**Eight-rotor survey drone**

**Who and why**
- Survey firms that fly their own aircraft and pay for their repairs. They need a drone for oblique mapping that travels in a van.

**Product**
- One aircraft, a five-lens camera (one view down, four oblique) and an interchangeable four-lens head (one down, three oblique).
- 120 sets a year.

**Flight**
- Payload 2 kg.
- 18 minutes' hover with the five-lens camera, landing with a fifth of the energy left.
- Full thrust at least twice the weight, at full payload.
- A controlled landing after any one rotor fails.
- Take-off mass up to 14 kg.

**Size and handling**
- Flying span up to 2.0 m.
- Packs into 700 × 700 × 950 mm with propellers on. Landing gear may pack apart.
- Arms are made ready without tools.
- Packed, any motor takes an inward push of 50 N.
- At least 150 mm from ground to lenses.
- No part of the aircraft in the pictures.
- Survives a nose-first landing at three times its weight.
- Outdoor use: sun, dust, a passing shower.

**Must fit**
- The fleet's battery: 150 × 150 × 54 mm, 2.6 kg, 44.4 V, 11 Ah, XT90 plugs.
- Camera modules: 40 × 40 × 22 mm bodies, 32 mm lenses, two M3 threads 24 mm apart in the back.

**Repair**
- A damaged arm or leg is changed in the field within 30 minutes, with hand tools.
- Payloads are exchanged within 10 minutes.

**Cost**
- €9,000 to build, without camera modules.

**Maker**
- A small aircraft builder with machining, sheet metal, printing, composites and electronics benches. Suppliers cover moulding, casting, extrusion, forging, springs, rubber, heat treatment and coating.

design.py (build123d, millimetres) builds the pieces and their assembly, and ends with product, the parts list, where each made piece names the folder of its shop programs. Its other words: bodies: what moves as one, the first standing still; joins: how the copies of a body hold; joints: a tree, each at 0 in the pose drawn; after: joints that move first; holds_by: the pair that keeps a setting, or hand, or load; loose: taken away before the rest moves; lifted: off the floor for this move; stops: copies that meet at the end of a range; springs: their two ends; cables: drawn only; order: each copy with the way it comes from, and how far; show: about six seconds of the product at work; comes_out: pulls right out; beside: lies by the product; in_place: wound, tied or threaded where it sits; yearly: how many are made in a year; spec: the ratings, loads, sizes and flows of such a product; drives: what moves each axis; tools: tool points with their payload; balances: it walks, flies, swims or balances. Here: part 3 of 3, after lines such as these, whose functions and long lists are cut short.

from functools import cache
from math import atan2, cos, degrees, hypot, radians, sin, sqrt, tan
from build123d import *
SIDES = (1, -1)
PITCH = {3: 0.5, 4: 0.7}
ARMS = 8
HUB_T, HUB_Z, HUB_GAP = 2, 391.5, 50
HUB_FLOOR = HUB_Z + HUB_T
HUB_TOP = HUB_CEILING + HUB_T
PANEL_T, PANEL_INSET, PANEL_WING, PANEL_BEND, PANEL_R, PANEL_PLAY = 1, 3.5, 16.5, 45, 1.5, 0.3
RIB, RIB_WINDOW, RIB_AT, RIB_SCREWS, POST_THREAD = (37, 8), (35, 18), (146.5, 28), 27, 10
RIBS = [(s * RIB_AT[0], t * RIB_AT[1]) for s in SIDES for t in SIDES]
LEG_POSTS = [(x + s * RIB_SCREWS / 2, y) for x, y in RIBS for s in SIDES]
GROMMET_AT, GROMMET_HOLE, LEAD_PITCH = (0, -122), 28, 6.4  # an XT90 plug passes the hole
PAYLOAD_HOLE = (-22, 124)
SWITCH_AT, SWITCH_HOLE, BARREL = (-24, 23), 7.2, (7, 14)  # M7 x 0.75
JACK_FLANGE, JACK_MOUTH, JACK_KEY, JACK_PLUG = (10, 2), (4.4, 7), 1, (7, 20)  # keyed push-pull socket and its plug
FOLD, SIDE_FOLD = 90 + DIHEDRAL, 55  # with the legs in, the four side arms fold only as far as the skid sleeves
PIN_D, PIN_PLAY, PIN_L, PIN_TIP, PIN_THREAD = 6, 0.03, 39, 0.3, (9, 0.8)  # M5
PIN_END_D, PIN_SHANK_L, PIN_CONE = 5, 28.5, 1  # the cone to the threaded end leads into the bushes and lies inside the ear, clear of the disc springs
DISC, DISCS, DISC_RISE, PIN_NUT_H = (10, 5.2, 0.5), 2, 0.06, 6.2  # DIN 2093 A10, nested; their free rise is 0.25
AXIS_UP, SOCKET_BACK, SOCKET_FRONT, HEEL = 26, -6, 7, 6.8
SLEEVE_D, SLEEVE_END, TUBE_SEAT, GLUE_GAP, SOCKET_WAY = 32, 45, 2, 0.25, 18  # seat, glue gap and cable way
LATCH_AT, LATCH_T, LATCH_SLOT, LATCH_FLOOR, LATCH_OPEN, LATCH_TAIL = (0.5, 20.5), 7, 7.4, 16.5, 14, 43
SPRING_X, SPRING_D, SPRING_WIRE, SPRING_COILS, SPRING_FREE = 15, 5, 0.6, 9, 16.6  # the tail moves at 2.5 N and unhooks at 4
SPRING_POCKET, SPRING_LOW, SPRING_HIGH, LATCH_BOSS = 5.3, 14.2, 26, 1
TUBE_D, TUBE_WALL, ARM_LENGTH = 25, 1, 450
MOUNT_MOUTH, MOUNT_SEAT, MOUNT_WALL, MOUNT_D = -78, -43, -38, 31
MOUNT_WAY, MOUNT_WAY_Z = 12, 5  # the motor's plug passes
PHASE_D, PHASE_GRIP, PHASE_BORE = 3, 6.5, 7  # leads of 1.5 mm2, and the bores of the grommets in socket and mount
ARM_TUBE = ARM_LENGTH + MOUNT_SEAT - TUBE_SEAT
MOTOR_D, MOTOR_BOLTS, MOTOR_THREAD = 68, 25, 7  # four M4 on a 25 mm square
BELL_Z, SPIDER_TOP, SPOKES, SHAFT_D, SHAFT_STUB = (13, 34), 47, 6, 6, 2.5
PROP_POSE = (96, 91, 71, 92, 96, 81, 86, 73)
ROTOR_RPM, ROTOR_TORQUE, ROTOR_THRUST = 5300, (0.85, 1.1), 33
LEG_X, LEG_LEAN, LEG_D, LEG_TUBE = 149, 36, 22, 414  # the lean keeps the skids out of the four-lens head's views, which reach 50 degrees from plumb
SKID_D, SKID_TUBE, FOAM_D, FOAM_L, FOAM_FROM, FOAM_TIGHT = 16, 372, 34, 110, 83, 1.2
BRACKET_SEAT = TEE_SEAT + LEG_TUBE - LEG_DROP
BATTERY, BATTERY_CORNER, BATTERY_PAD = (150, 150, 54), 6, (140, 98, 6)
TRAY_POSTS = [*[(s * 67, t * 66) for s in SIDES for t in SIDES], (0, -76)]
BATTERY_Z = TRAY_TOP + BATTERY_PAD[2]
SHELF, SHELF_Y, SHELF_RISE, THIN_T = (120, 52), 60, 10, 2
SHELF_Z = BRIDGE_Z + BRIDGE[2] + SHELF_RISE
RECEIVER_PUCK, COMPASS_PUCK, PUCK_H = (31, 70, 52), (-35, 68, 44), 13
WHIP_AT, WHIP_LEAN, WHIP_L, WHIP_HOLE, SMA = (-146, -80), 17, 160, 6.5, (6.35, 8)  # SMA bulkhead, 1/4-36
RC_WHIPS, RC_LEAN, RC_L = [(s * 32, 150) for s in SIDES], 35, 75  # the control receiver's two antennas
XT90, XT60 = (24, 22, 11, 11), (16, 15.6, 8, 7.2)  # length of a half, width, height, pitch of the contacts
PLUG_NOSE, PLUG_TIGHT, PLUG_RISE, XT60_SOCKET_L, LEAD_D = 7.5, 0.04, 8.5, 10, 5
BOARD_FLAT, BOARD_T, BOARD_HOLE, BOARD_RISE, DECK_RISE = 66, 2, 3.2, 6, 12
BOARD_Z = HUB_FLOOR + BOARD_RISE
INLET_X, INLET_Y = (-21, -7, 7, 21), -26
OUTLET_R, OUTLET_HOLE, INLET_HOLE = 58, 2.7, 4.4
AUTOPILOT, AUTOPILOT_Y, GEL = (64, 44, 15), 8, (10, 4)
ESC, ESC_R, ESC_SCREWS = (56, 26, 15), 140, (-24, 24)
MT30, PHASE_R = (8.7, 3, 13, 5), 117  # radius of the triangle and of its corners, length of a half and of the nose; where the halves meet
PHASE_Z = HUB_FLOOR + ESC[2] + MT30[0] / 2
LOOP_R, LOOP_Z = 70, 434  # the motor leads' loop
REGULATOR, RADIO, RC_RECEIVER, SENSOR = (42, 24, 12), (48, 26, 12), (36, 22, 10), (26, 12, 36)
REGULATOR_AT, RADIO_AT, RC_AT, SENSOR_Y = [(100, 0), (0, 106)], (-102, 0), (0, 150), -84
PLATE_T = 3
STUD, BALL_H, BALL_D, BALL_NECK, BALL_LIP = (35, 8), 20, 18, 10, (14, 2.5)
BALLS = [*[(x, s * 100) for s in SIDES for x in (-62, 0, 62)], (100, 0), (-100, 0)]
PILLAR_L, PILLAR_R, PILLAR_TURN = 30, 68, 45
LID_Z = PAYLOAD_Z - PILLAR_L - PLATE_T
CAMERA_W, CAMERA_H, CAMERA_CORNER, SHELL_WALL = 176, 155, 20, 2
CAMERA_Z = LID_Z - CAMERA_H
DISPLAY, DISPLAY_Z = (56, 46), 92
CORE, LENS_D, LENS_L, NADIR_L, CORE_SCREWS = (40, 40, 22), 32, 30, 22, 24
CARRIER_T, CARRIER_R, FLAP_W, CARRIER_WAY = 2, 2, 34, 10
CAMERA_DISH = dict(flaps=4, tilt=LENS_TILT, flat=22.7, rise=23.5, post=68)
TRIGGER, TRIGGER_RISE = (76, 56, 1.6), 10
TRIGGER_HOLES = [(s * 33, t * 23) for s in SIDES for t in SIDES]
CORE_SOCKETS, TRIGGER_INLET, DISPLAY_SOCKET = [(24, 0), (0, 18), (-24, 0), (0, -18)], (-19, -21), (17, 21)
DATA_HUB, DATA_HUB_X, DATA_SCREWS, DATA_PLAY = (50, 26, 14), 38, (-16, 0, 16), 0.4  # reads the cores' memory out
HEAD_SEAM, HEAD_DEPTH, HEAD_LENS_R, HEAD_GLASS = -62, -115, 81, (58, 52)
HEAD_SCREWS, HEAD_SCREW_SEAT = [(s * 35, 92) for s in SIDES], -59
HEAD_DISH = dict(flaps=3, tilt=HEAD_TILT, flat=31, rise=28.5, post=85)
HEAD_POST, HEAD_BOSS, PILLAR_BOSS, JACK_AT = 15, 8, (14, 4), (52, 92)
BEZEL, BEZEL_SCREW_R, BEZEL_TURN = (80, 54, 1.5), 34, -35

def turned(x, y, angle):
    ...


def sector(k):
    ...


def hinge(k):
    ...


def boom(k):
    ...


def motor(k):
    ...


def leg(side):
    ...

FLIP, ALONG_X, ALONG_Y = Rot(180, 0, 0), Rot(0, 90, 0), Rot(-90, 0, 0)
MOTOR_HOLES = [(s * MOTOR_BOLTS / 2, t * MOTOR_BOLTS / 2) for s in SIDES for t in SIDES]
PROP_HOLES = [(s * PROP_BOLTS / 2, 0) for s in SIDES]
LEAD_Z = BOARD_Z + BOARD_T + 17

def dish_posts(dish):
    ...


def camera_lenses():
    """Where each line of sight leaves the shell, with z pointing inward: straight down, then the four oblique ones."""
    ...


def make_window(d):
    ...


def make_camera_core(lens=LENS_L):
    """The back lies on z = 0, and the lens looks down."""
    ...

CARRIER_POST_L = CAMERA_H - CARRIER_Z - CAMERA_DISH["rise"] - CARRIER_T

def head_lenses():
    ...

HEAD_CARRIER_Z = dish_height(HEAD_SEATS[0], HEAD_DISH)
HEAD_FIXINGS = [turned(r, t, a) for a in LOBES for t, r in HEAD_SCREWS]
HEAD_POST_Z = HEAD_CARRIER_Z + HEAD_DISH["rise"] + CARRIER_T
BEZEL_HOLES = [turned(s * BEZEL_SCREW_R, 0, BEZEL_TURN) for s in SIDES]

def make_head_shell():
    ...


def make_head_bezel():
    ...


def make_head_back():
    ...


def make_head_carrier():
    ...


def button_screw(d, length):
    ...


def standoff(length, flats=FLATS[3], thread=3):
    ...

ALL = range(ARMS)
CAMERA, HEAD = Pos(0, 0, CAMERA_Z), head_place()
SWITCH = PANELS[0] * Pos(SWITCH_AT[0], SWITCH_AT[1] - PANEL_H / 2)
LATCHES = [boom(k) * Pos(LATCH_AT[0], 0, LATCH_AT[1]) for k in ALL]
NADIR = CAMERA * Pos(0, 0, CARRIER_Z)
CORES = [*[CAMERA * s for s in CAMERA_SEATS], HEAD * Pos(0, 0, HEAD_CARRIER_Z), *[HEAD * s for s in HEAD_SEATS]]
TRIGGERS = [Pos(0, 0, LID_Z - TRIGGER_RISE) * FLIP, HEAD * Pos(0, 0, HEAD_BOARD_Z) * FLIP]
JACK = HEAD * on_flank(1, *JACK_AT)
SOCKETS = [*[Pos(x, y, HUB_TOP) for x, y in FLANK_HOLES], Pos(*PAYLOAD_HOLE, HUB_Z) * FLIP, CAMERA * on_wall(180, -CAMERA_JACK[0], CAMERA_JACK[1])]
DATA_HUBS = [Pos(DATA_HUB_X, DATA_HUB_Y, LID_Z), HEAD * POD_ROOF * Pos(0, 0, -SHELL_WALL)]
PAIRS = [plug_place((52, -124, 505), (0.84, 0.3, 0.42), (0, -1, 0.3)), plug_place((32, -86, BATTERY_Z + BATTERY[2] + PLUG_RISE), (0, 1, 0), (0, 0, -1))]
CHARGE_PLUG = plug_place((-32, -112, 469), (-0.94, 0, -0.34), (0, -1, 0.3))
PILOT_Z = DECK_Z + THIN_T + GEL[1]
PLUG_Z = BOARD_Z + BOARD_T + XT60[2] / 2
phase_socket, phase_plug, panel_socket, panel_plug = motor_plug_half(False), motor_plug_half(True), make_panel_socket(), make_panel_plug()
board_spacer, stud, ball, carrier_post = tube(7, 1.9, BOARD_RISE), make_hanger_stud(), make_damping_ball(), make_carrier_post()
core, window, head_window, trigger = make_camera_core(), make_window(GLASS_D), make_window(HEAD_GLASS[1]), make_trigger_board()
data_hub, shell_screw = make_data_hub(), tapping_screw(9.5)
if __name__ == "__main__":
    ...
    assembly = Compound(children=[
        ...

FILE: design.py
        NADIR * make_camera_core(NADIR_L),  # Nadir camera-1
        *[place * core for place in CORES],  # Camera core
        *[place * Pos(0, s * CORE_SCREWS / 2, CARRIER_T) * button_screw(3, 6) for place in (NADIR, *CORES) for s in SIDES],  # Core screw, thread lock
        *[Pos(x, y, LID_Z - CARRIER_POST_L) * carrier_post for x, y in dish_posts(CAMERA_DISH)],  # Carrier post
        *[NADIR * Pos(x, y, CAMERA_DISH["rise"]) * FLIP * button_screw(3, 8) for x, y in dish_posts(CAMERA_DISH)],  # Carrier screw, thread lock
        *[Pos(x, y, LID_Z + PLATE_T) * button_screw(3, 8) for x, y in dish_posts(CAMERA_DISH)],  # Carrier screw, thread lock
        *[place * trigger for place in TRIGGERS],  # Trigger board
        *[Pos(x, y, LID_Z - TRIGGER_RISE) * standoff(TRIGGER_RISE) for x, y in TRIGGER_HOLES],  # Trigger standoff
        *[Pos(x, y, LID_Z + PLATE_T) * button_screw(3, 6) for x, y in TRIGGER_HOLES],  # Trigger screw, thread lock
        *[TRIGGERS[0] * Pos(x, y, TRIGGER[2]) * button_screw(3, 6) for x, y in TRIGGER_HOLES],  # Trigger screw, thread lock
        HEAD * make_head_shell(),  # Head shell-1
        HEAD * make_head_back(),  # Head back-1
        *[HEAD * Pos(x, y, -HEAD_SCREW_SEAT) * FLIP * shell_screw for x, y in HEAD_FIXINGS],  # Head screw
        HEAD * make_window(HEAD_GLASS[0]),  # Head centre window-1
        HEAD * Pos(0, 0, -BEZEL[2]) * make_head_bezel(),  # Head bezel-1
        *[HEAD * Pos(x, y, -BEZEL[2]) * FLIP * shell_screw for x, y in BEZEL_HOLES],  # Bezel screw
        *[HEAD * place * head_window for place in head_lenses()],  # Head window
        HEAD * Pos(0, 0, HEAD_CARRIER_Z) * make_head_carrier(),  # Head carrier-1
        *[HEAD * Pos(x, y, HEAD_POST_Z) * standoff(HEAD_POST) for x, y in dish_posts(HEAD_DISH)],  # Head standoff
        *[HEAD * Pos(x, y, HEAD_POST_Z - CARRIER_T) * FLIP * button_screw(3, 8) for x, y in dish_posts(HEAD_DISH)],  # Head carrier screw, thread lock
        *[HEAD * Pos(x, y, -HEAD_DEPTH) * button_screw(3, 8) for x, y in dish_posts(HEAD_DISH)],  # Head carrier screw, thread lock
        *[TRIGGERS[1] * Pos(x, y, TRIGGER[2]) * shell_screw for x, y in TRIGGER_HOLES],  # Head board screw
        JACK * panel_socket,  # Head socket-1
        *[place * FLIP * Pos(0, 0, wall) * standoff(2, 10, BARREL[0]) for place, wall in zip((SWITCH, JACK, *SOCKETS), (PANEL_T, SHELL_WALL, HUB_T, HUB_T, HUB_T, SHELL_WALL))],  # Panel nut
    ])


def at(place, x=0, y=0, z=0):
    return [round(v, 3) for v in (place * Pos(x, y, z)).position]


def way(place, x, y, z):
    return [round(v, 5) for v in (place * Pos(x, y, z)).position - place.position]


def copies(name, count, k=0):
    """The names of the k-th run of count copies."""
    return [f"{name}-{k * count + n + 1}" for n in range(count)]


def put(names, direction, travel=40, **more):
    return {"put": [names] if isinstance(names, str) else names, "from": list(direction), "travel": travel, **more}


def made(name, material, finish, **more):
    return {name: {"folder": name.lower().replace(" ", "_"), "material": material, "finish": finish, **more}}


def bought(name, what, finish=None, material=None, grams=None, **more):
    facts = {"bought": what, "finish": finish, "material": material, "grams": grams, **more}
    return {name: {key: value for key, value in facts.items() if value is not None}}


def thread(d, start, end, male=False, pitch=None):
    return {"male": male, "d": d, "pitch": pitch or PITCH[d], "from": list(start), "to": list(end)}


def hex_standoff(name, length, d=3):
    return bought(name, f"hex standoff M{d} x {length}, tapped through", BLACK, "aluminium", round({3: 0.05, 4: 0.09}[d] * length, 2), threads=[thread(d, (0, 0, length), (0, 0, 0))])


def laid(corners, radius):
    """Points and headings along straight runs that are joined by bends."""
    p = [Vector(*c) for c in corners]
    heading = [(b - a).normalized() for a, b in zip(p, p[1:])]
    out = [(p[0], heading[0])]
    for corner, before, after in zip(p[1:], heading, heading[1:]):
        reach = radius * tan(radians(before.get_angle(after) / 2))
        out += [(corner - before * reach, before), (corner + after * reach, after)]
    out.append((p[-1], heading[-1]))
    return [([round(v, 2) for v in a], [round(v, 3) for v in d]) for (a, d), b in zip(out, [*out[1:], None]) if b is None or (b[0] - a).length > 1.5 or a is p[0]]


INSULATION = {"red": "#b8181c plastic", "black": "black rubber", "white": "#e4e4e0 plastic", "grey": "#808286 plastic"}


def cable(d, colour, corners, onward=(), body="frame"):
    return {"d": d, "finish": INSULATION[colour], "through": [*[[body, p, h] for p, h in laid(corners, 3.3 * d)], *onward]}


def motor_cables(k):
    """Three leads run unbroken from the plug to the motor. Their loop rolls outward and pays out 42 when the arm folds, and rolls back by its own spring."""
    s, leads = sector(k), []
    for n in (-1, 0, 1):
        y, (u, v) = n * (PHASE_D + 0.1), turned(0, (PHASE_GRIP - PHASE_D) / 2, -120 * n)
        hub = [(PHASE_R - MT30[2], y, PHASE_Z), (LOOP_R, y, PHASE_Z), (LOOP_R, y, LOOP_Z), (150, y, LOOP_Z), (174, y, 427 + v), (182, y, 427 + v)]
        arm = [(SOCKET_BACK, 0), (TUBE_SEAT + 10, 0), (ARM_LENGTH + MOUNT_SEAT - 10, MOUNT_WAY_Z), (ARM_LENGTH - 28.5, MOUNT_WAY_Z)]
        leads += [cable(PHASE_D, "black", [at(s, *p) for p in hub], [[f"arm {k + 1}", at(boom(k), x, u, z + v), way(boom(k), 1, 0, 0)] for x, z in arm]),
                  cable(PHASE_D, "black", [at(s, PHASE_R + MT30[2], y, PHASE_Z), at(s, PHASE_R + MT30[2] + 4, y, PHASE_Z), at(s, PHASE_R + MT30[2] + 14, y, HUB_FLOOR + ESC[2])])]
    return leads


def signal_cable(k):
    x, y, z = at(sector(k), PHASE_R, -10, PILOT_Z + 7)
    port = (AUTOPILOT[0] / 2 * (1 if x > 0 else -1), AUTOPILOT_Y + (15 if y > 0 else -15))
    out = (port[0] * 1.25, port[1])
    if abs(y) > abs(x):
        port = (25 if x > 0 else -25, AUTOPILOT_Y + AUTOPILOT[1] / 2 * (1 if y > 0 else -1))
        out = (port[0], port[1] + (8 if y > 0 else -8))
    return cable(2, "white", [(*port, z), (*out, z), at(sector(k), LOOP_R - 8, -10, z), (x, y, z), (x, y, HUB_FLOOR + ESC[2])])


def battery_leads():
    top, front, board = BATTERY_Z + BATTERY[2], -BATTERY[1] / 2, BOARD_Z + BOARD_T
    leads = []
    for pair, place in enumerate(PAIRS):
        for colour, pole in (("red", 1), ("black", -1)):
            side = 1 - 2 * pair
            x, pin = INLET_X[(2 if pair == 0 else 1) if pole > 0 else (3 if pair == 0 else 0)], 5.5 * pole
            bundle = (side * LEAD_PITCH / 2, GROMMET_AT[1] - pole * LEAD_PITCH / 2)
            inside = [(x, INLET_Y, board), (x, INLET_Y, LEAD_Z), *([(x, -58, LEAD_Z), (bundle[0], -74, LEAD_Z)] if pole > 0 else [(x, -54, LEAD_Z), (side * 16.5, -66, LEAD_Z), (side * 16.5, -102, LEAD_Z)]), (*bundle, LEAD_Z)]
            if pair == 0:
                rise = [(*bundle, 474 + 6 * pole), at(place, -XT90[0] - 10, pin)]
                back = [at(place, XT90[0] + 32, pin), (62, front, top - 14 + pole * 6)]
            else:
                rise = [(*bundle, 496), at(place, -XT90[0] - 22 - 3 * pole, pin)]
                back = [at(place, XT90[0] + 14, pin), at(place, XT90[0] + 24, pin, PLUG_RISE)]
            contact = at(place, 0, pin)
            leads += [cable(LEAD_D, colour, [*inside, *rise, contact]), cable(LEAD_D, colour, [contact, *back])]
    for colour, pin in (("red", 5.5), ("black", -5.5)):
        x, y, z = at(CHARGE_PLUG, -XT90[0] - 26, pin)
        leads.append(cable(LEAD_D, colour, [(x + 4, front, z + 4), (x, y, z), at(CHARGE_PLUG, 0, pin)]))
    return leads


def avionics_cables():
    board, unit, level = BOARD_Z + BOARD_T, HUB_FLOOR + REGULATOR[2], PILOT_Z + 3
    side, front, rear = AUTOPILOT[0] / 2, AUTOPILOT_Y - AUTOPILOT[1] / 2, AUTOPILOT_Y + AUTOPILOT[1] / 2
    roof, grip, (x0, y0), tail = SHELF_Z + THIN_T + 3, JACK_FLANGE[1] + JACK_PLUG[1], PAYLOAD_HOLE, HUB_Z + BARREL[1]
    return [
        *[cable(1.6, c, [(*turned(OUTLET_R, y, a), board), (*turned(OUTLET_R, y, a), 417), (*turned(90, y, a), 417), (*turned(90, y, a), unit)]) for a in (0, 90) for c, y in (("red", 1.25), ("black", -1.25))],
        cable(2.5, "red", [(112, 0, unit), (112, 0, level), (side, 0, level)]),
        cable(2, "grey", [(-OUTLET_R, 0, board), (-OUTLET_R, 0, level), (-side, 0, level)]),
        cable(2.5, "grey", [(-90, 6, unit), (-90, 6, level + 5), (-side, 6, level + 5)]),
        cable(2, "black", [(-114, -6, unit), (-114, -6, level), (-119, -40, level), (*WHIP_AT, level), (*WHIP_AT, HUB_Z + SMA[1])]),
        *[cable(1.5, "black", [(x / 2.5, y, HUB_FLOOR + RC_RECEIVER[2]), (x / 2.5, y, 414), (x, y, 414), (x, y, HUB_Z + SMA[1])]) for x, y in RC_WHIPS],
        *[cable(1.3, c, [(x, RC_AT[1], HUB_FLOOR + RC_RECEIVER[2]), (x, RC_AT[1], level + 5), (x, rear, level + 5)]) for c, x in (("black", 4.5), ("red", 6), ("white", 7.5))],
        cable(2, "grey", [(0, SENSOR_Y + SENSOR[1] / 2, level + 5), (0, front, level + 5)]),
        cable(2, "grey", [at(SWITCH, z=-BARREL[1]), at(SWITCH, z=-40), (-17, -100, level + 9), (-17, front, level + 9)]),
        *[cable(1.4, c, [(-6, y0 - 6 + dy, unit), (-6, y0 - 6 + dy, 415), (x0 + 1, y0 + dy, 415), (x0 + 1, y0 + dy, tail)]) for c, dy in (("red", 1), ("black", -1))],
        cable(2, "grey", [(-9, rear, level), (-9, 90, level), (x0 - 1.5, y0, level), (x0 - 1.5, y0, tail)]),
        cable(4, "black", [at(SOCKETS[2], z=grip), (x0, y0, 354), (x0, y0 + 18, 336), at(SOCKETS[3], z=grip + 32), at(SOCKETS[3], z=grip)]),
        *[lead for s, (x, y, d), socket in zip(SIDES, (RECEIVER_PUCK, COMPASS_PUCK), SOCKETS) for lead in (
            cable(4, "black", [(x + s * (d / 2 - 0.5), y, roof), (s * 82, y, roof), (s * 94, 30, 528), (s * 101, -10, 508), at(socket, z=grip + 16), at(socket, z=grip)]),
            cable(2, "grey", [at(socket, z=-BARREL[1]), at(socket, z=level - HUB_TOP), (s * 84, -68, level), (s * 44, -42, level), (s * 44, -4, level), (s * side, -4, level)]))],
    ]

def camera_cables(body, board, nadir, seats, rise):
    """A lead from each core to its socket on the trigger board."""
    leads = [cable(2.5, "black", [at(nadir, -2), at(nadir, -2, 0, rise / 2), at(board, 0, 0, rise / 3), at(board, z=TRIGGER[2])], body=body)]
    for seat in seats:
        x, y, _ = (board.inverse() * seat * Pos(0, -FLAP_W / 2, 0)).position
        x, y = max(CORE_SOCKETS, key=lambda socket: (socket[0] * x + socket[1] * y) / hypot(*socket))
        leads.append(cable(2.5, "black", [at(seat, 0, -FLAP_W / 2 - 1.5), at(seat, 0, -FLAP_W / 2 - 1.5, 12), at(board, x, y, 14), at(board, x, y, TRIGGER[2])], body=body))
    return leads


def data_cables():
    """A lead from each core to its payload's data hub."""
    port = lambda hub, x, y: [at(hub, x, y, -DATA_HUB[2] - reach) for reach in (14, 0)]
    back = lambda seat, reach: [at(seat, 0, FLAP_W / 2 + 1.5, z) for z in (0, reach)]
    flank = lambda seat, side: [at(seat, 0, side * (CORE[1] / 2 + reach), -8) for reach in (0, 9)]
    camera = [(back(CORES[0], 12), 20, 0), (back(CORES[1], 12), -10, 6), (back(CORES[2], 8), -20, 0), (back(CORES[3], 8), 10, -6), ([at(NADIR, 2, 0, z) for z in (0, 24)], -4, -6)]
    head = [([*[at(CORES[4], 2, 0, z) for z in (0, 16)], at(HEAD, 40, 23, 89)], -22, -6), ([at(CORES[5], CORE[0] / 2 + reach, -10, -10) for reach in (0, 10)], 10, -4),
            ([*flank(CORES[6], -1), at(HEAD, 34, 25, 80)], -22, 3), ([*flank(CORES[7], 1), at(HEAD, 34, -25, 80)], 22, 3)]
    return [cable(2, "grey", [*start, *port(hub, x, y)], body=body) for body, hub, leads in zip(("frame", "head"), DATA_HUBS, (camera, head)) for start, x, y in leads]


def payload_cable(body, socket, board, reach, depth):
    """Its four cores bring 12 V, ground, trigger and event from a payload's socket to its board."""
    return cable(3, "black", [*[at(socket, z=-BARREL[1] - z) for z in (0, reach)], *[at(board, *TRIGGER_INLET, z) for z in (depth, TRIGGER[2])]], body=body)


UP, DOWN = (0, 0, 1), (0, 0, -1)
LAMINATE, CARBON, BLACK, BRIGHT, STEEL = "phenolic laminate", "#34363a plastic", "#1c1c1e anodised", "aluminium", "stainless steel"
ALLOY, SHEET, GRAPHITE = "aluminium 7075-T6", "aluminium 5052-H32", "#34363a anodised"
MOTOR = "brushless outrunner motor 6012, 160 KV, 44.4 V, 626 W, sensorless"
PANEL_SOCKET = "keyed push-pull panel socket M7, sealed, four poles, 12 V 3 A"
LEG_UNDER, LEG_OUT = {0: "leg 1", 7: "leg 1", 3: "leg 2", 4: "leg 2"}, 620


def adapter_of(k):
    return f"{('Red', 'Silver')[k % 2]} adapter-{k // 2 + 1}"


def propeller_of(k):
    return f"{('CW', 'CCW')[k % 2]} propeller-{k // 2 + 1}"


def motor_of(k):
    return [f"Motor base-{k + 1}", f"Motor stator-{k + 1}", *copies("Motor bearing", 2, k), f"Motor bell-{k + 1}", f"Motor spider-{k + 1}"]


# The phase plug hangs on the motor's leads: it is fed in through the fork's window, and mated through the hatch
def arm_steps(k):
    n, out, back, left, right, up, down = k + 1, *[way(boom(k), *v) for v in ((1, 0, 0), (-1, 0, 0), (0, 1, 0), (0, -1, 0), UP, DOWN)]
    return [{"group": f"arm {n}", "steps": [
        {"put": [f"Arm socket-{n}"]}, put(f"Hinge bush-{2 * n - 1}", left, 20), put(f"Hinge bush-{2 * n}", right, 20),
        put(f"Latch spring-{n}", up, 20), put(f"Latch-{n}", up, 25), put(f"Latch dowel-{n}", left, 30), put(f"Arm key-{2 * n - 1}", left, 10), put(f"Arm tube-{n}", out, 60),
        put(f"Motor mount-{n}", out, 50), put(f"Arm key-{2 * n}", left, 10), put(copies("Pinch screw, thread lock", 2, k), right, 25), put(f"Cable grommet-{n}", out, 10),
        put(motor_of(k), up, 30), put(copies("Motor screw, thread lock", 4, k), down, 25), put(f"Socket grommet-{n}", back, 15)]},
        {"put": [f"Phase plug-{n}"], "path": [way(sector(k), -8, 0, 0), [0, 0, 12], way(sector(k), 125, 0, 0)]},
        put(f"@arm {n}", UP, 70), put(f"Hinge pin-{n}", left, 48), *[put(name, right, 15) for name in (*copies("Disc spring", DISCS, k), f"Pin nut-{n}")]]


def rotor_steps(k):
    up = way(boom(k), *UP)
    return [put(adapter_of(k), up, 20), put(propeller_of(k), up, 20), put(f"Propeller washer-{k + 1}", up, 15), put(copies("Propeller screw, thread lock", 2, k), up, 35)]


def leg_steps(k):
    n, place = k + 1, leg(SIDES[k])
    down, front, rear = way(place, *DOWN), way(place, 0, -1, 0), way(place, 0, 1, 0)
    return [put(f"Leg bracket-{n}", DOWN, 30), put(copies("Bracket screw, thread lock", 4, k), DOWN, 25), put(f"Leg key-{2 * n - 1}", rear, 10), {"group": f"leg {n}", "steps": [
        {"put": [f"Skid tee-{n}"]}, put(f"Leg key-{2 * n}", rear, 10), put(f"Leg tube-{n}", way(place, *UP), 40), put(f"Skid tube-{n}", front, 210), put(f"Tee screw, thread lock-{n}", down, 20),
        put(f"Skid sleeve-{2 * n - 1}", front, 115), put(f"Skid sleeve-{2 * n}", rear, 115)]},
        put(f"@leg {n}", down, 60), put(copies("Leg screw", 2, k), front, 30)]


def core_steps(name, seat, k):
    return [put(name, way(seat, *DOWN), 25), put(copies("Core screw, thread lock", 2, k), way(seat, *UP), 12)]


def socket_steps(socket, nut, place, room):
    return [put(socket, way(place, *UP), 20), put(f"Panel nut-{nut}", way(place, *DOWN), room)]


HEAD_FRONT, HEAD_REAR = way(HEAD, *DOWN), way(HEAD, *UP)
ROTORS = [f"rotor {k + 1}" for k in ALL]


def every(name, value):
    return {f"{name} {k + 1}": value for k in ALL}


product = {
    "name": "Eight-rotor survey drone",
    "yearly": 120,
    "pieces": {
        **made("Lower plate", "aluminium 6061-T6", GRAPHITE), **made("Upper plate", "aluminium 6061-T6", GRAPHITE),
        **made("Front panel", SHEET, BLACK), **made("Side panel", SHEET, BLACK), **made("Rating plate", SHEET, "#c8d0e6 anodised"),
        **made("Leg rib", "aluminium 6061-T6", BLACK), **made("Root fork", ALLOY, BLACK), **made("Keeper", "stainless steel 304", STEEL),
        **made("Hinge pin", "stainless steel 420", STEEL, threads=[thread(PIN_END_D, (0, 0, PIN_L), (0, 0, PIN_L - PIN_THREAD[0]), True, PIN_THREAD[1])]), **made("Hinge bush", "acetal (POM)", "black plastic"),
        **made("Arm socket", ALLOY, BRIGHT), **made("Latch", ALLOY, BRIGHT), **made("Latch spring", "stainless steel 304", STEEL),
        **made("Motor mount", ALLOY, BLACK), **made("Propeller washer", SHEET, BRIGHT),
        **made("Red adapter", "aluminium 6061-T6", "#a81e22 anodised", folder="propeller_adapter"),
        **made("Silver adapter", "aluminium 6061-T6", BRIGHT, folder="propeller_adapter"),
        **made("Leg bracket", "aluminium 6061-T6", BLACK), **made("Skid tee", "aluminium 6061-T6", BLACK),
        **made("Power board", "FR4", "green plastic"), **made("Trigger board", "FR4", "green plastic"), **made("Avionics deck", LAMINATE, CARBON),
        **made("Battery tray", SHEET, BLACK), **made("Battery hood", "PA12", "#303236 plastic"),
        **made("Antenna bridge", SHEET, BRIGHT), **made("Antenna shelf", LAMINATE, CARBON),
        **made("Hanger plate", LAMINATE, CARBON), **made("Payload plate", LAMINATE, CARBON), **made("Camera lid", LAMINATE, CARBON),
        **made("Camera shell", "ASA", "#18181a plastic"), **made("Camera carrier", SHEET, BRIGHT), **made("Carrier post", "aluminium 6061-T6", BRIGHT),
        **made("Head shell", "PA12", "#bcc2c8 paint"), **made("Head back", "PA12", "#858b90 paint"), **made("Head carrier", SHEET, BRIGHT), **made("Head bezel", SHEET, BLACK),
        **bought("CW propeller", "carbon fibre propeller 18 x 6.1, clockwise, balanced", "#5c6066 plastic", "carbon fibre", 35),
        **bought("CCW propeller", "carbon fibre propeller 18 x 6.1, anticlockwise, balanced", "#5c6066 plastic", "carbon fibre", 35),
        **bought("Skid sleeve", f"EVA foam tube {FOAM_D} x 15 x {FOAM_L}", "#d8343c rubber", "foam", 8),
        **bought("Arm tube", f"carbon fibre tube 25 x 23 x {ARM_TUBE}, notched at both ends", "#26272a plastic", "carbon fibre", 47),
        **bought("Leg tube", f"carbon fibre tube 22 x 20 x {LEG_TUBE}, notched at both ends", "#1c1d1f plastic", "carbon fibre", 43),
        **bought("Skid tube", f"carbon fibre tube 16 x 14 x {SKID_TUBE}", "#1c1d1f plastic", "carbon fibre", 27),
        **bought("Motor base", MOTOR, BLACK, "aluminium", 34, threads=[thread(4, (x, y, 0), (x, y, MOTOR_THREAD + 1)) for x, y in MOTOR_HOLES]),
        **bought("Motor stator", MOTOR, "copper", "copper", 96), **bought("Motor bearing", MOTOR, STEEL, "steel", 4),
        **bought("Motor bell", MOTOR, BLACK, "steel", 50),
        **bought("Motor spider", MOTOR, BRIGHT, "aluminium", 22, threads=[thread(3, (x, y, SPIDER_TOP), (x, y, BELL_Z[1] + 4)) for x, y in PROP_HOLES]),
        **bought("Speed controller", "brushless speed controller 40 A, 12S, potted in a finned case", BLACK, "aluminium", 48, threads=[thread(3, (x, 0, 0), (x, 0, 7)) for x in ESC_SCREWS]),
        **bought("Controller socket", "XT60PW socket 60 A", "#e8b020 plastic", "PA6", 4), **bought("Controller plug", "XT60 plug 60 A", "#e8b020 plastic", "PA6", 4),
        **bought("Hub plug", "XT90 plug 90 A", "#eaa63a plastic", "PA6", 8), **bought("Battery plug", "XT90-S anti-spark socket 90 A", "#eaa63a plastic", "PA6", 8),
        **bought("Phase socket", "MT30 socket, three poles, 30 A", "#e8b020 plastic", "PA6", 1.5), **bought("Phase plug", "MT30 plug, three poles, 30 A", "#e8b020 plastic", "PA6", 1.5),
        **bought("Disc spring", "disc spring DIN 2093 A10, 10 x 5.2 x 0.5, 0.75 high when free", STEEL, "stainless spring steel 301", 0.2),
        **bought("Hatch gasket", "self-adhesive hollow EPDM seal strip 8 x 5", "black rubber", "rubber EPDM", 8),
        **bought("Lead tie", "cable tie 3.6 x 100", "black plastic", "PA6", 0.4, flexible=True),
        **bought("Battery", "lithium polymer battery 12S 44.4 V 11 Ah 25C, with protection board and thermistor", "#141416 plastic", None, 2600),
        **bought("Battery pad", "self-adhesive non-slip pad 140 x 98 x 6", "#141416 rubber", "foam", 12),
        **bought("Lip pad", "self-adhesive foam strip 130 x 12 x 2", "#141416 rubber", "foam", 0.5),
        **bought("Battery strap", "two-part hook-and-loop strap 20 x 300, with sewn eyes", "#141416 rubber", "fabric", 6),
        **bought("Flight controller", "flight controller with gyroscopes, accelerometers and barometer, 5 V 3 W", "#55585c plastic", "ABS", 60),
        **bought("Gel damper", "self-adhesive gel damper 10 x 4", "#4070c0 rubber", "silicone", 0.4),
        **bought("Avionics regulator", "step-down regulator, 60 V in, 5 V 5 A", BLACK, "aluminium", 22), **bought("Payload regulator", "step-down regulator, 60 V in, 12 V 5 A", BLACK, "aluminium", 22),
        **bought("Telemetry radio", "telemetry radio 900 MHz, 5 V 2 W", "grey plastic", "ABS", 25), **bought("Control receiver", "radio control receiver 2.4 GHz, 5 V 0.3 W", "black plastic", "ABS", 14),
        **bought("Current sensor", "split-core Hall current sensor 200 A, 5 V", "blue plastic", "ABS", 24),
        **bought("Satellite receiver", "GNSS receiver with patch antenna, 5 V 0.4 W", "#44474c plastic", "ASA", 38), **bought("Compass", "compass with second GNSS antenna, 5 V 0.3 W", "#44474c plastic", "ASA", 28),
        **bought("Whip antenna", "whip antenna 900 MHz with SMA bulkhead", "black plastic", "ASA", 18, threads=[thread(SMA[0], (0, 0, 0), (0, 0, SMA[1]), True, 0.706)]),
        **bought("Control antenna", "whip antenna 2.4 GHz with SMA bulkhead", "black plastic", "ASA", 10, threads=[thread(SMA[0], (0, 0, 0), (0, 0, SMA[1]), True, 0.706)]),
        **bought("Antenna nut", "SMA nut 1/4-36", STEEL, STEEL, 0.5, threads=[thread(SMA[0], (0, 0, 0), (0, 0, 2), False, 0.706)]),
        **bought("Arming switch", "lit push switch M7, 5 V", "white plastic", STEEL, 4, threads=[thread(BARREL[0], (0, 0, 0), (0, 0, -BARREL[1]), True, 0.75)]),
        **bought("Head socket", PANEL_SOCKET, STEEL, STEEL, 4, threads=[thread(BARREL[0], (0, 0, 0), (0, 0, -BARREL[1]), True, 0.75)]),
        **bought("Panel socket", PANEL_SOCKET, BLACK, STEEL, 4, threads=[thread(BARREL[0], (0, 0, 0), (0, 0, -BARREL[1]), True, 0.75)]),
        **bought("Panel plug", "keyed push-pull cable plug, four poles, 12 V 3 A", "black plastic", "PA6", 3),
        **bought("Panel nut", "panel nut M7 x 0.75", STEEL, STEEL, 0.8, threads=[thread(BARREL[0], (0, 0, 0), (0, 0, 2), False, 0.75)]),
        **bought("Lead grommet", "split rubber membrane grommet 28, pierced for four cables of 5", "black rubber", "rubber EPDM", 4),
        **bought("Socket grommet", "slit strain-relief grommet 18 x 6.5", "black rubber", "rubber EPDM", 2.5),
        **bought("Cable grommet", "slit rubber sleeve grommet 12 x 7", "black rubber", "rubber EPDM", 0.4),
        **bought("Fork grommet", "self-adhesive rubber grommet strip 10 x 1.5", "black rubber", "rubber EPDM", 1),
        **bought("Damping ball", "silicone damping ball 18 x 20, 300 g", "black rubber", "silicone", 4),
        **bought("Nadir camera", "camera module APS-C with 25 mm lens, 12 V 3 W", "black plastic", "aluminium", 125, threads=[thread(3, (0, s * CORE_SCREWS / 2, 0), (0, s * CORE_SCREWS / 2, -6)) for s in SIDES]),
        **bought("Camera core", "camera module APS-C with 35 mm lens, 12 V 3 W", "black plastic", "aluminium", 135, threads=[thread(3, (0, s * CORE_SCREWS / 2, 0), (0, s * CORE_SCREWS / 2, -6)) for s in SIDES]),
        **bought("Camera window", "optical glass 32 x 1", "#101216 plastic", "glass", 2), **bought("Head window", "optical glass 52 x 1", "#101216 plastic", "glass", 5),
        **bought("Head centre window", "optical glass 58 x 1", "#101216 plastic", "glass", 7),
        **bought("Data hub", "five-port USB hub module in a metal case, with a sealed USB-C socket, 5 V 0.5 W", BLACK, "aluminium", 22, threads=[thread(3, (x, 0, 0), (x, 0, -6)) for x in DATA_SCREWS]),
        **bought("Status display", "LCD module 2.8 inch, 5 V 0.3 W", "#4c4e50 plastic", "PC", 30),
        **bought("Board spacer", "nylon spacer 7 x 3.2 x 6", "white plastic", "PA6", 0.2),
        **hex_standoff("Deck standoff", DECK_RISE), **hex_standoff("Shelf standoff", SHELF_RISE),
        **hex_standoff("Trigger standoff", TRIGGER_RISE), **hex_standoff("Head standoff", HEAD_POST), **hex_standoff("Hub post", HUB_GAP, 4), **hex_standoff("Payload pillar", PILLAR_L, 4),
        **bought("Hanger stud", f"male-female hex standoff M4 x {STUD[0]}", BLACK, "aluminium", 3.8, threads=[thread(4, (0, 0, sum(STUD)), (0, 0, STUD[0]), True), thread(4, (0, 0, 0), (0, 0, POST_THREAD))]),
        **bought("Pin nut", "ISO7040 M5", STEEL), **bought("Bridge nut", "ISO10511 M3", STEEL), **bought("Tray standoff", "STANDOFF M3x6", STEEL),
        **bought("Latch dowel", "ISO2338 3x16", STEEL), **bought("Arm key", "ISO2338 3x6", STEEL), **bought("Leg key", "ISO2338 3x6", STEEL),
        **{name: {"bought": size, "finish": STEEL, "material": "stainless steel 304"} for size, names in {
            "ISO7380 M3x6": ("Deck screw, thread lock", "Tray screw, thread lock", "Shelf screw, thread lock", "Core screw, thread lock", "Trigger screw, thread lock", "Pod screw, thread lock"),
            "ISO7380 M3x8": ("Fork screw, thread lock", "Controller screw, thread lock", "Bridge screw, thread lock", "Carrier screw, thread lock", "Head carrier screw, thread lock", "Data hub screw, thread lock"),
            "ISO7380 M3x12": ("Keeper screw, thread lock",), "ISO7380 M3x16": ("Stack screw, thread lock",), "ISO7380 M3x30": ("Propeller screw, thread lock",),
            "ISO7380 M4x10": ("Post screw, thread lock", "Motor screw, thread lock", "Pillar screw, thread lock", "Payload screw, thread lock"), "ISO7380 M4x12": ("Hood screw, thread lock",),
            "ISO4762 M3x12": ("Pinch screw, thread lock", "Tee screw, thread lock"), "ISO4762 M4x16": ("Bracket screw, thread lock",), "ISO4762 M4x10": ("Hanger screw, thread lock",), "ISO4762 M4x25": ("Leg screw",),
            "TAPPING 2.9x9.5": ("Shell screw", "Head screw", "Head board screw", "Bezel screw")}.items() for name in names},
    },
    "bodies": {
        "frame": ["Lower plate-1"],
        **{f"arm {k + 1}": [*[f"{name}-{k + 1}" for name in ("Arm socket", "Latch dowel", "Latch spring", "Arm tube", "Motor mount", "Cable grommet", "Socket grommet")], *copies("Hinge bush", 2, k), *copies("Arm key", 2, k),
                            *copies("Pinch screw, thread lock", 2, k), *motor_of(k)[:4], *copies("Motor screw, thread lock", 4, k)] for k in ALL},
        "head": [*[f"{name}-1" for name in ("Head shell", "Head back", "Head carrier", "Head centre window", "Head socket", "Head bezel")], "Trigger board-2", "Panel nut-2", "Data hub-2",
                 *copies("Bezel screw", 2), *copies("Pod screw, thread lock", 3), *copies("Payload pillar", 3, 1), *copies("Pillar screw, thread lock", 3, 1),
                 *copies("Head screw", 6), *copies("Head window", 3), *copies("Head standoff", 3), *copies("Head carrier screw, thread lock", 6), *copies("Head board screw", 4),
                 *copies("Camera core", 4, 1), *copies("Core screw, thread lock", 18)[10:]],
        **{f"latch {k + 1}": [f"Latch-{k + 1}"] for k in ALL},
        **{f"leg {k + 1}": [*[f"{name}-{k + 1}" for name in ("Leg tube", "Skid tee", "Skid tube", "Tee screw, thread lock")], f"Leg key-{2 * k + 2}", *copies("Skid sleeve", 2, k)] for k in (0, 1)},
        **{ROTORS[k]: [*motor_of(k)[4:], adapter_of(k), propeller_of(k), f"Propeller washer-{k + 1}", *copies("Propeller screw, thread lock", 2, k)] for k in ALL},
    },
    "joins": [
        *[[name, f"Arm socket-{k + 1}", "press"] for k in ALL for name in (*copies("Hinge bush", 2, k), f"Socket grommet-{k + 1}")],
        *[[f"Latch dowel-{k + 1}", f"Arm socket-{k + 1}", "glue"] for k in ALL],
        *[[key, f"{name}-{k + 1}", "glue"] for k in ALL for key, name in zip(copies("Arm key", 2, k), ("Arm socket", "Motor mount"))],
        *[[key, f"{name}-{k + 1}", "glue"] for k in (0, 1) for key, name in zip(copies("Leg key", 2, k), ("Leg bracket", "Skid tee"))],
        *[[f"Arm tube-{k + 1}", f"{name}-{k + 1}", how] for k in ALL for name, how in (("Arm socket", "glue"), ("Motor mount", "clamp"))],
        *[[f"Cable grommet-{k + 1}", f"Motor mount-{k + 1}", "press"] for k in ALL],
        *[[name, "Lower plate-1", "glue"] for name in ("Front panel-1", *copies("Side panel", ARMS - 1))],
        *[[name, "Upper plate-1", "press"] for name in copies("Tray standoff", len(TRAY_POSTS))],
        *[[f"{a}-{n}", f"{b}-{n}", how] for n in (1, 2) for a, b, how in (("Leg tube", "Skid tee", "glue"), ("Skid tube", "Skid tee", "clamp"))],
        *[[name, f"Skid tube-{k + 1}", "press"] for k in (0, 1) for name in copies("Skid sleeve", 2, k)],
        # Regulators, radios, sensor and antenna pucks sit on double-sided tape, which is not drawn
        *[[f"{name}-1", "Lower plate-1", "glue"] for name in ("Avionics regulator", "Payload regulator", "Telemetry radio", "Control receiver", "Current sensor")],
        *[[name, other, "glue"] for name in copies("Gel damper", 4) for other in ("Avionics deck-1", "Flight controller-1")],
        *[[name, "Power board-1", "solder"] for name in copies("Controller socket", ARMS)],
        *[[f"Phase socket-{k + 1}", f"Speed controller-{k + 1}", "glue"] for k in ALL],
        *[[f"Fork grommet-{k + 1}", f"Root fork-{k + 1}", "glue"] for k in ALL],
        # Plugs hold by the spring of their contacts
        *[[f"Hub plug-{n}", f"Battery plug-{n}", "press"] for n in (1, 2)],
        *[[plug, socket, "press"] for plug, socket in zip(copies("Panel plug", len(SOCKETS)), copies("Panel socket", len(SOCKETS)))],
        *[[f"{name} plug-{k + 1}", f"{name} socket-{k + 1}", "press"] for name in ("Controller", "Phase") for k in ALL],
        ["Battery pad-1", "Battery tray-1", "glue"], ["Lip pad-1", "Battery tray-1", "glue"], ["Rating plate-1", "Upper plate-1", "glue"], ["Hatch gasket-1", "Upper plate-1", "glue"], ["Lead grommet-1", "Upper plate-1", "snap"],
        ["Satellite receiver-1", "Antenna shelf-1", "glue"], ["Compass-1", "Antenna shelf-1", "glue"],
        *[["Battery strap-1", other, "tie"] for other in ("Battery-1", "Battery tray-1")],
        *[[name, "Avionics deck-1", "tie"] for name in copies("Lead tie", 2)],
        *[[name, other, "snap"] for name in copies("Damping ball", len(BALLS)) for other in ("Hanger plate-1", "Payload plate-1")],
        *[[name, "Camera shell-1", "glue"] for name in (*copies("Camera window", 5), "Status display-1")],
        *[[name, "Head shell-1", "glue"] for name in (*copies("Head window", 3), "Head centre window-1")],
    ],
    # A latch is held open only while its hook passes the keeper; on a folded arm it drops onto its heel, 4 degrees below its range
    "joints": [joint for k in ALL for joint in (
        {"name": f"fold {k + 1}", "type": "hinge", "on": "frame", "moves": f"arm {k + 1}", "at": at(hinge(k)), "axis": way(hinge(k), 0, 1, 0),
         "range": [0, FOLD], "after": {f"latch {k + 1}": LATCH_OPEN, **({LEG_UNDER[k]: LEG_OUT} if k in LEG_UNDER else {})}, "lifted": True,
         "holds_by": [f"Latch-{k + 1}", f"Keeper-{k + 1}"]},
        {"name": f"latch {k + 1}", "type": "hinge", "on": f"arm {k + 1}", "moves": f"latch {k + 1}", "at": at(LATCHES[k]), "axis": way(hinge(k), 0, 1, 0), "range": [0, LATCH_OPEN]},
        {"name": ROTORS[k], "type": "hinge", "on": f"arm {k + 1}", "moves": ROTORS[k], "at": at(motor(k)), "axis": way(motor(k), 0, 0, 1 if k % 2 else -1)})] + [
        # For packing, each leg is pulled out of its bracket once its two screws are eased
        *[{"name": f"leg {k + 1}", "type": "slide", "on": "frame", "moves": f"leg {k + 1}", "at": at(leg(s), z=BRACKET_SEAT), "axis": way(leg(s), *DOWN), "range": [0, LEG_OUT],
           "comes_out": True, "lifted": True, "holds_by": [f"Leg tube-{k + 1}", f"Leg bracket-{k + 1}"]} for k, s in enumerate(SIDES)],
        {"name": "head", "type": "slide", "on": "frame", "moves": "head", "at": at(HEAD), "axis": [0, -1, 0], "range": [0, 600], "loose": True}],
    "stops": [{"joint": f"leg {n}", "at": 0, "between": [f"Leg tube-{n}", f"Leg bracket-{n}"]} for n in (1, 2)] + [stop for k in ALL for stop in (
        {"joint": f"fold {k + 1}", "at": 0, "between": [f"Arm socket-{k + 1}", f"Root fork-{k + 1}"]},
        {"joint": f"fold {k + 1}", "at": FOLD, "between": [f"Arm socket-{k + 1}", f"Root fork-{k + 1}"]},
        {"joint": f"latch {k + 1}", "at": 0, "between": [f"Latch-{k + 1}", f"Keeper-{k + 1}"]},
        {"joint": f"latch {k + 1}", "at": LATCH_OPEN, "between": [f"Latch-{k + 1}", f"Arm socket-{k + 1}"]})],
    "springs": [{"copy": f"Latch spring-{k + 1}", "from": [f"arm {k + 1}", at(boom(k), LATCH_AT[0] + SPRING_X, 0, SPRING_LOW)],
                 "to": [f"latch {k + 1}", at(boom(k), LATCH_AT[0] + SPRING_X, 0, SPRING_HIGH)]} for k in ALL],
    "drives": [{"joint": ROTORS[k], "by": [f"Motor stator-{k + 1}", f"Motor bell-{k + 1}"], "rated": ROTOR_TORQUE[0], "peak": ROTOR_TORQUE[1], "speed": 6 * ROTOR_RPM, "brake": False} for k in ALL],
    # The 2 kg are all that hangs on the dampers, and include the camera that is drawn there
    "tools": [{"on": "Camera lid-1", "at": [0, 0, LID_Z], "payload_kg": 2}],
    "balances": True,
    # 44.4 V, 29 A in hover, 114 A at rated and 147 A at peak torque: battery, two XT90 pairs in parallel (74 A each at peak), current sensor, power board; a third plug charges the pack.
    # 44.4 V, 14.2 A rated and 18.4 A peak each: power board, XT60 plug, 40 A speed controller, MT30 plug, three leads through fork and tube, motor. The controllers sense the rotors; there are no brakes.
    # 5 V, 2 A: avionics regulator to the flight controller, which feeds radio, control receiver, current sensor and arming switch by their cables, and satellite receiver and compass through two panel sockets.
    # 12 V, 1.5 A: payload regulator, with the flight controller's trigger and event lines, to the socket under the hub; a patch lead to the payload's socket; its trigger board feeds and fires the cores.
    # The survey is read out at the data hub's USB socket, which also feeds that hub. The radio has one antenna under the floor, and the control receiver two.
    # A white lead carries each throttle signal. The arming switch and the transmitter's stop command cut all eight; the XT90 plugs are the hard disconnect.
    # The head is fed when it is flown in the camera's place, on the same three screws and the same patch lead
    "cables": [
        *battery_leads(),
        *[cable(3.5, colour, [at(sector(k), BOARD_FLAT + XT60[0], y, PLUG_Z), at(sector(k), BOARD_FLAT + XT60[0] + 5, y, PLUG_Z), at(sector(k), ESC_R - ESC[0] / 2 - 5, y - 2, PLUG_Z - 4),
                              at(sector(k), ESC_R - ESC[0] / 2, y - 2, PLUG_Z - 4)]) for k in ALL for colour, y in (("red", 3.6), ("black", -3.6))],
        *[lead for k in ALL for lead in motor_cables(k)], *[signal_cable(k) for k in ALL], *avionics_cables(),
        *camera_cables("frame", TRIGGERS[0], NADIR, CORES[:4], 90), *camera_cables("head", TRIGGERS[1], CORES[4], CORES[5:], 36), *data_cables(),
        cable(2.5, "grey", [*[(DISPLAY_SOCKET[0], y, CAMERA_Z + DISPLAY_Z + 20) for y in (5.5 - CAMERA_W / 2, -DISPLAY_SOCKET[1])], at(TRIGGERS[0], *DISPLAY_SOCKET, TRIGGER[2])]),
        payload_cable("frame", SOCKETS[3], TRIGGERS[0], 10, 20), payload_cable("head", JACK, TRIGGERS[1], 6, 15),
    ],
    "order": [
        {"put": ["Lower plate-1"]}, put(copies("Hanger stud", 4), DOWN, 15), put(copies("Hub post", 4), UP, 15), *socket_steps("Panel socket-3", 5, SOCKETS[2], 20),
        put(copies("Root fork", ARMS), UP), put(copies("Fork screw, thread lock", 4 * ARMS), DOWN, 15),
        *[put(f"Fork grommet-{k + 1}", way(hinge(k), 1, 0, 0), 20) for k in ALL], put("Whip antenna-1", DOWN, 15), put("Antenna nut-1", UP, 60),
        put(copies("Speed controller", ARMS), UP, 60), put(copies("Controller screw, thread lock", 2 * ARMS), DOWN, 15), put(copies("Phase socket", ARMS), UP, 45),
        {"group": "power board", "steps": [{"put": ["Power board-1"]}, put(copies("Controller socket", ARMS), UP, 20)]},
        put(copies("Board spacer", 4), UP, 60), put("@power board", UP, 60), put(copies("Stack screw, thread lock", 4), DOWN, 20), put(copies("Deck standoff", 4), UP, 50),
        *[{"put": [f"Controller plug-{k + 1}"], "path": [way(sector(k), 10, 0, 0), [0, 0, 50]]} for k in ALL],
        put("Avionics deck-1", UP), put(copies("Deck screw, thread lock", 4), UP), {"put": copies("Lead tie", 2), "in_place": "tied"}, put(copies("Gel damper", 4), UP), put("Flight controller-1", UP),
        put([f"{name}-1" for name in ("Avionics regulator", "Payload regulator", "Telemetry radio", "Control receiver", "Current sensor")], UP, 60),
        put(copies("Control antenna", 2), DOWN, 15), put(copies("Antenna nut", 3)[1:], UP, 60),
        {"group": "front panel", "steps": [{"put": ["Front panel-1"]}, *socket_steps("Arming switch-1", 1, SWITCH, 20)]},
        put("@front panel", UP, 60), put(copies("Side panel", ARMS - 1), UP, 60),
        {"group": "upper plate", "steps": [
            {"put": ["Upper plate-1"]}, put(copies("Tray standoff", len(TRAY_POSTS)), DOWN, 10), put(["Hatch gasket-1", "Rating plate-1"], UP, 15),
            *[step for k in (0, 1) for step in socket_steps(f"Panel socket-{k + 1}", k + 3, SOCKETS[k], 20)],
            put(copies("Leg rib", len(RIBS)), DOWN, 15), put(copies("Post screw, thread lock", len(LEG_POSTS)), UP, 15)]},
        put("@upper plate", UP, 60), put(copies("Fork screw, thread lock", 2 * ARMS, 2), UP, 15), put("Lead grommet-1", UP, 15),
        put(copies("Keeper", ARMS), UP, 15), put(copies("Keeper screw, thread lock", 2 * ARMS), UP, 20),
        *[step for k in (0, 1) for step in leg_steps(k)],
        *[step for k in ALL for step in arm_steps(k)],
        {"group": "camera", "steps": [
            {"put": ["Camera carrier-1"]}, put(copies("Carrier post", 4), UP, 20), put(copies("Carrier screw, thread lock", 4), DOWN, 15), *core_steps("Nadir camera-1", NADIR, 0),
            *[step for k in range(4) for step in core_steps(f"Camera core-{k + 1}", CORES[k], k + 1)],
            {"group": "lid", "steps": [
                {"put": ["Camera lid-1"]}, put(copies("Payload pillar", 3), UP, 15), put(copies("Pillar screw, thread lock", 3), DOWN, 15),
                put(copies("Trigger standoff", 4), DOWN, 15), put(copies("Trigger screw, thread lock", 4), UP, 15), put("Trigger board-1", DOWN, 20), put(copies("Trigger screw, thread lock", 4, 1), DOWN, 15),
                put("Data hub-1", DOWN, 20), put(copies("Data hub screw, thread lock", 3), UP, 15)]},
            put("@lid", UP), put(copies("Carrier screw, thread lock", 4, 1), UP, 15),
            {"group": "shell", "steps": [{"put": ["Camera shell-1"]}, put("Status display-1", (0, 1, 0), 15), *socket_steps("Panel socket-4", 6, SOCKETS[3], 20),
                                         *[put(f"Camera window-{k + 1}", way(place, *DOWN), 15) for k, place in enumerate(camera_lenses())]]},
            put("@shell", DOWN, 170), put(copies("Shell screw", 4), UP, 15),
            {"group": "hanger", "steps": [{"put": ["Hanger plate-1"]}, put(copies("Damping ball", len(BALLS)), UP, 15), put("Payload plate-1", UP, 15)]},
            put("@hanger", UP, 40), put(copies("Payload screw, thread lock", 3), UP, 15)]},
        put("@camera", DOWN, 60), put(copies("Hanger screw, thread lock", 4), DOWN, 20), *[put(f"Panel plug-{k + 1}", way(SOCKETS[k], *UP), 10) for k in (2, 3)],
        put("Battery tray-1", UP, 20), put(copies("Tray screw, thread lock", len(TRAY_POSTS)), UP, 15), put("Battery pad-1", UP, 15), put("Lip pad-1", (0, -1, 0), 15),
        {"group": "hood", "steps": [
            {"put": ["Battery hood-1"]}, put("Antenna bridge-1", UP, 15), put(copies("Bridge screw, thread lock", 4), DOWN, 15), put([*copies("Bridge nut", 2), *copies("Shelf standoff", 2)], UP, 15),
            put("Antenna shelf-1", UP, 15), put(copies("Shelf screw, thread lock", 2), UP, 15), put(["Satellite receiver-1", "Compass-1"], UP, 15)]},
        put("@hood", UP, 90), put(copies("Hood screw, thread lock", 4), UP, 20), put(copies("Panel plug", 2), UP, 10),
        put("Battery-1", (0, -1, 0), 190), {"put": ["Battery strap-1"], "in_place": "wound"},
        put("Battery plug-2", (0, -1, 0), 60), put("Hub plug-2", (0, -1, 0), 30), put(["Battery plug-1", "Battery plug-3"], (0, -1, 0)), put("Hub plug-1", way(PAIRS[0], -1, 0, 0), 12),
        *[step for k in ALL for step in rotor_steps(k)],
        {"group": "head", "steps": [
            {"put": ["Head back-1"]}, *socket_steps("Head socket-1", 2, JACK, 16), put(copies("Payload pillar", 3, 1), HEAD_REAR, 15), put(copies("Pillar screw, thread lock", 3, 1), HEAD_FRONT, 60),
            {"put": ["Data hub-2"], "path": [way(HEAD, -21, 0, 0), way(HEAD, 0, 0, -45)]}, put(copies("Pod screw, thread lock", 3), way(HEAD, 1, 0, 0), 10), put("Trigger board-2", HEAD_FRONT, 60), put(copies("Head board screw", 4), HEAD_FRONT, 60),
            {"group": "head cores", "steps": [{"put": ["Head carrier-1"]}, put(copies("Head standoff", 3), HEAD_REAR, 15), put(copies("Head carrier screw, thread lock", 3), HEAD_FRONT, 15),
                                              *[step for k in range(4, 8) for step in core_steps(f"Camera core-{k + 1}", CORES[k], k + 1)]]},
            put("@head cores", HEAD_FRONT, 70), put(copies("Head carrier screw, thread lock", 3, 1), HEAD_REAR, 15), put("Head shell-1", HEAD_FRONT, 70), put(copies("Head screw", 6), HEAD_FRONT, 40),
            put("Head centre window-1", HEAD_FRONT, 15), put("Head bezel-1", HEAD_FRONT, 15), put(copies("Bezel screw", 2), HEAD_FRONT, 15),
            *[put(f"Head window-{k + 1}", way(HEAD * place, *DOWN), 15) for k, place in enumerate(head_lenses())]]},
        put("@head", (0, -1, 0), 100),
    ],
    "show": [
        {"move": {"head": 600, **every("latch", LATCH_OPEN), **{ROTORS[k]: PROP_POSE[k] * (-1 if k % 2 else 1) for k in ALL}}, "seconds": 0.6},
        {"move": {f"fold {k + 1}": SIDE_FOLD if k in LEG_UNDER else FOLD for k in ALL}, "seconds": 1.2},
        {"move": every("fold", 0), "seconds": 1.2}, {"move": every("latch", 0), "seconds": 0.3}, {"move": every("rotor", 2160), "seconds": 3.5, "steady": True},
    ],
    "beside": ["Head shell-1", "Head back-1"],
    # Power, speed and time are for the 11.7 kg that it takes off with as drawn, on four fifths of its 490 Wh
    "spec": {"grams": 11200, "volts": 44.4, "watts": 1280, "run_hours": 0.3, "use": "outdoor", "rpm": 3400,
             "loads": [{"on": "Motor mount-1", "newtons": ROTOR_THRUST, "way": way(motor(0), *UP), "at": at(motor(0))}]},
}
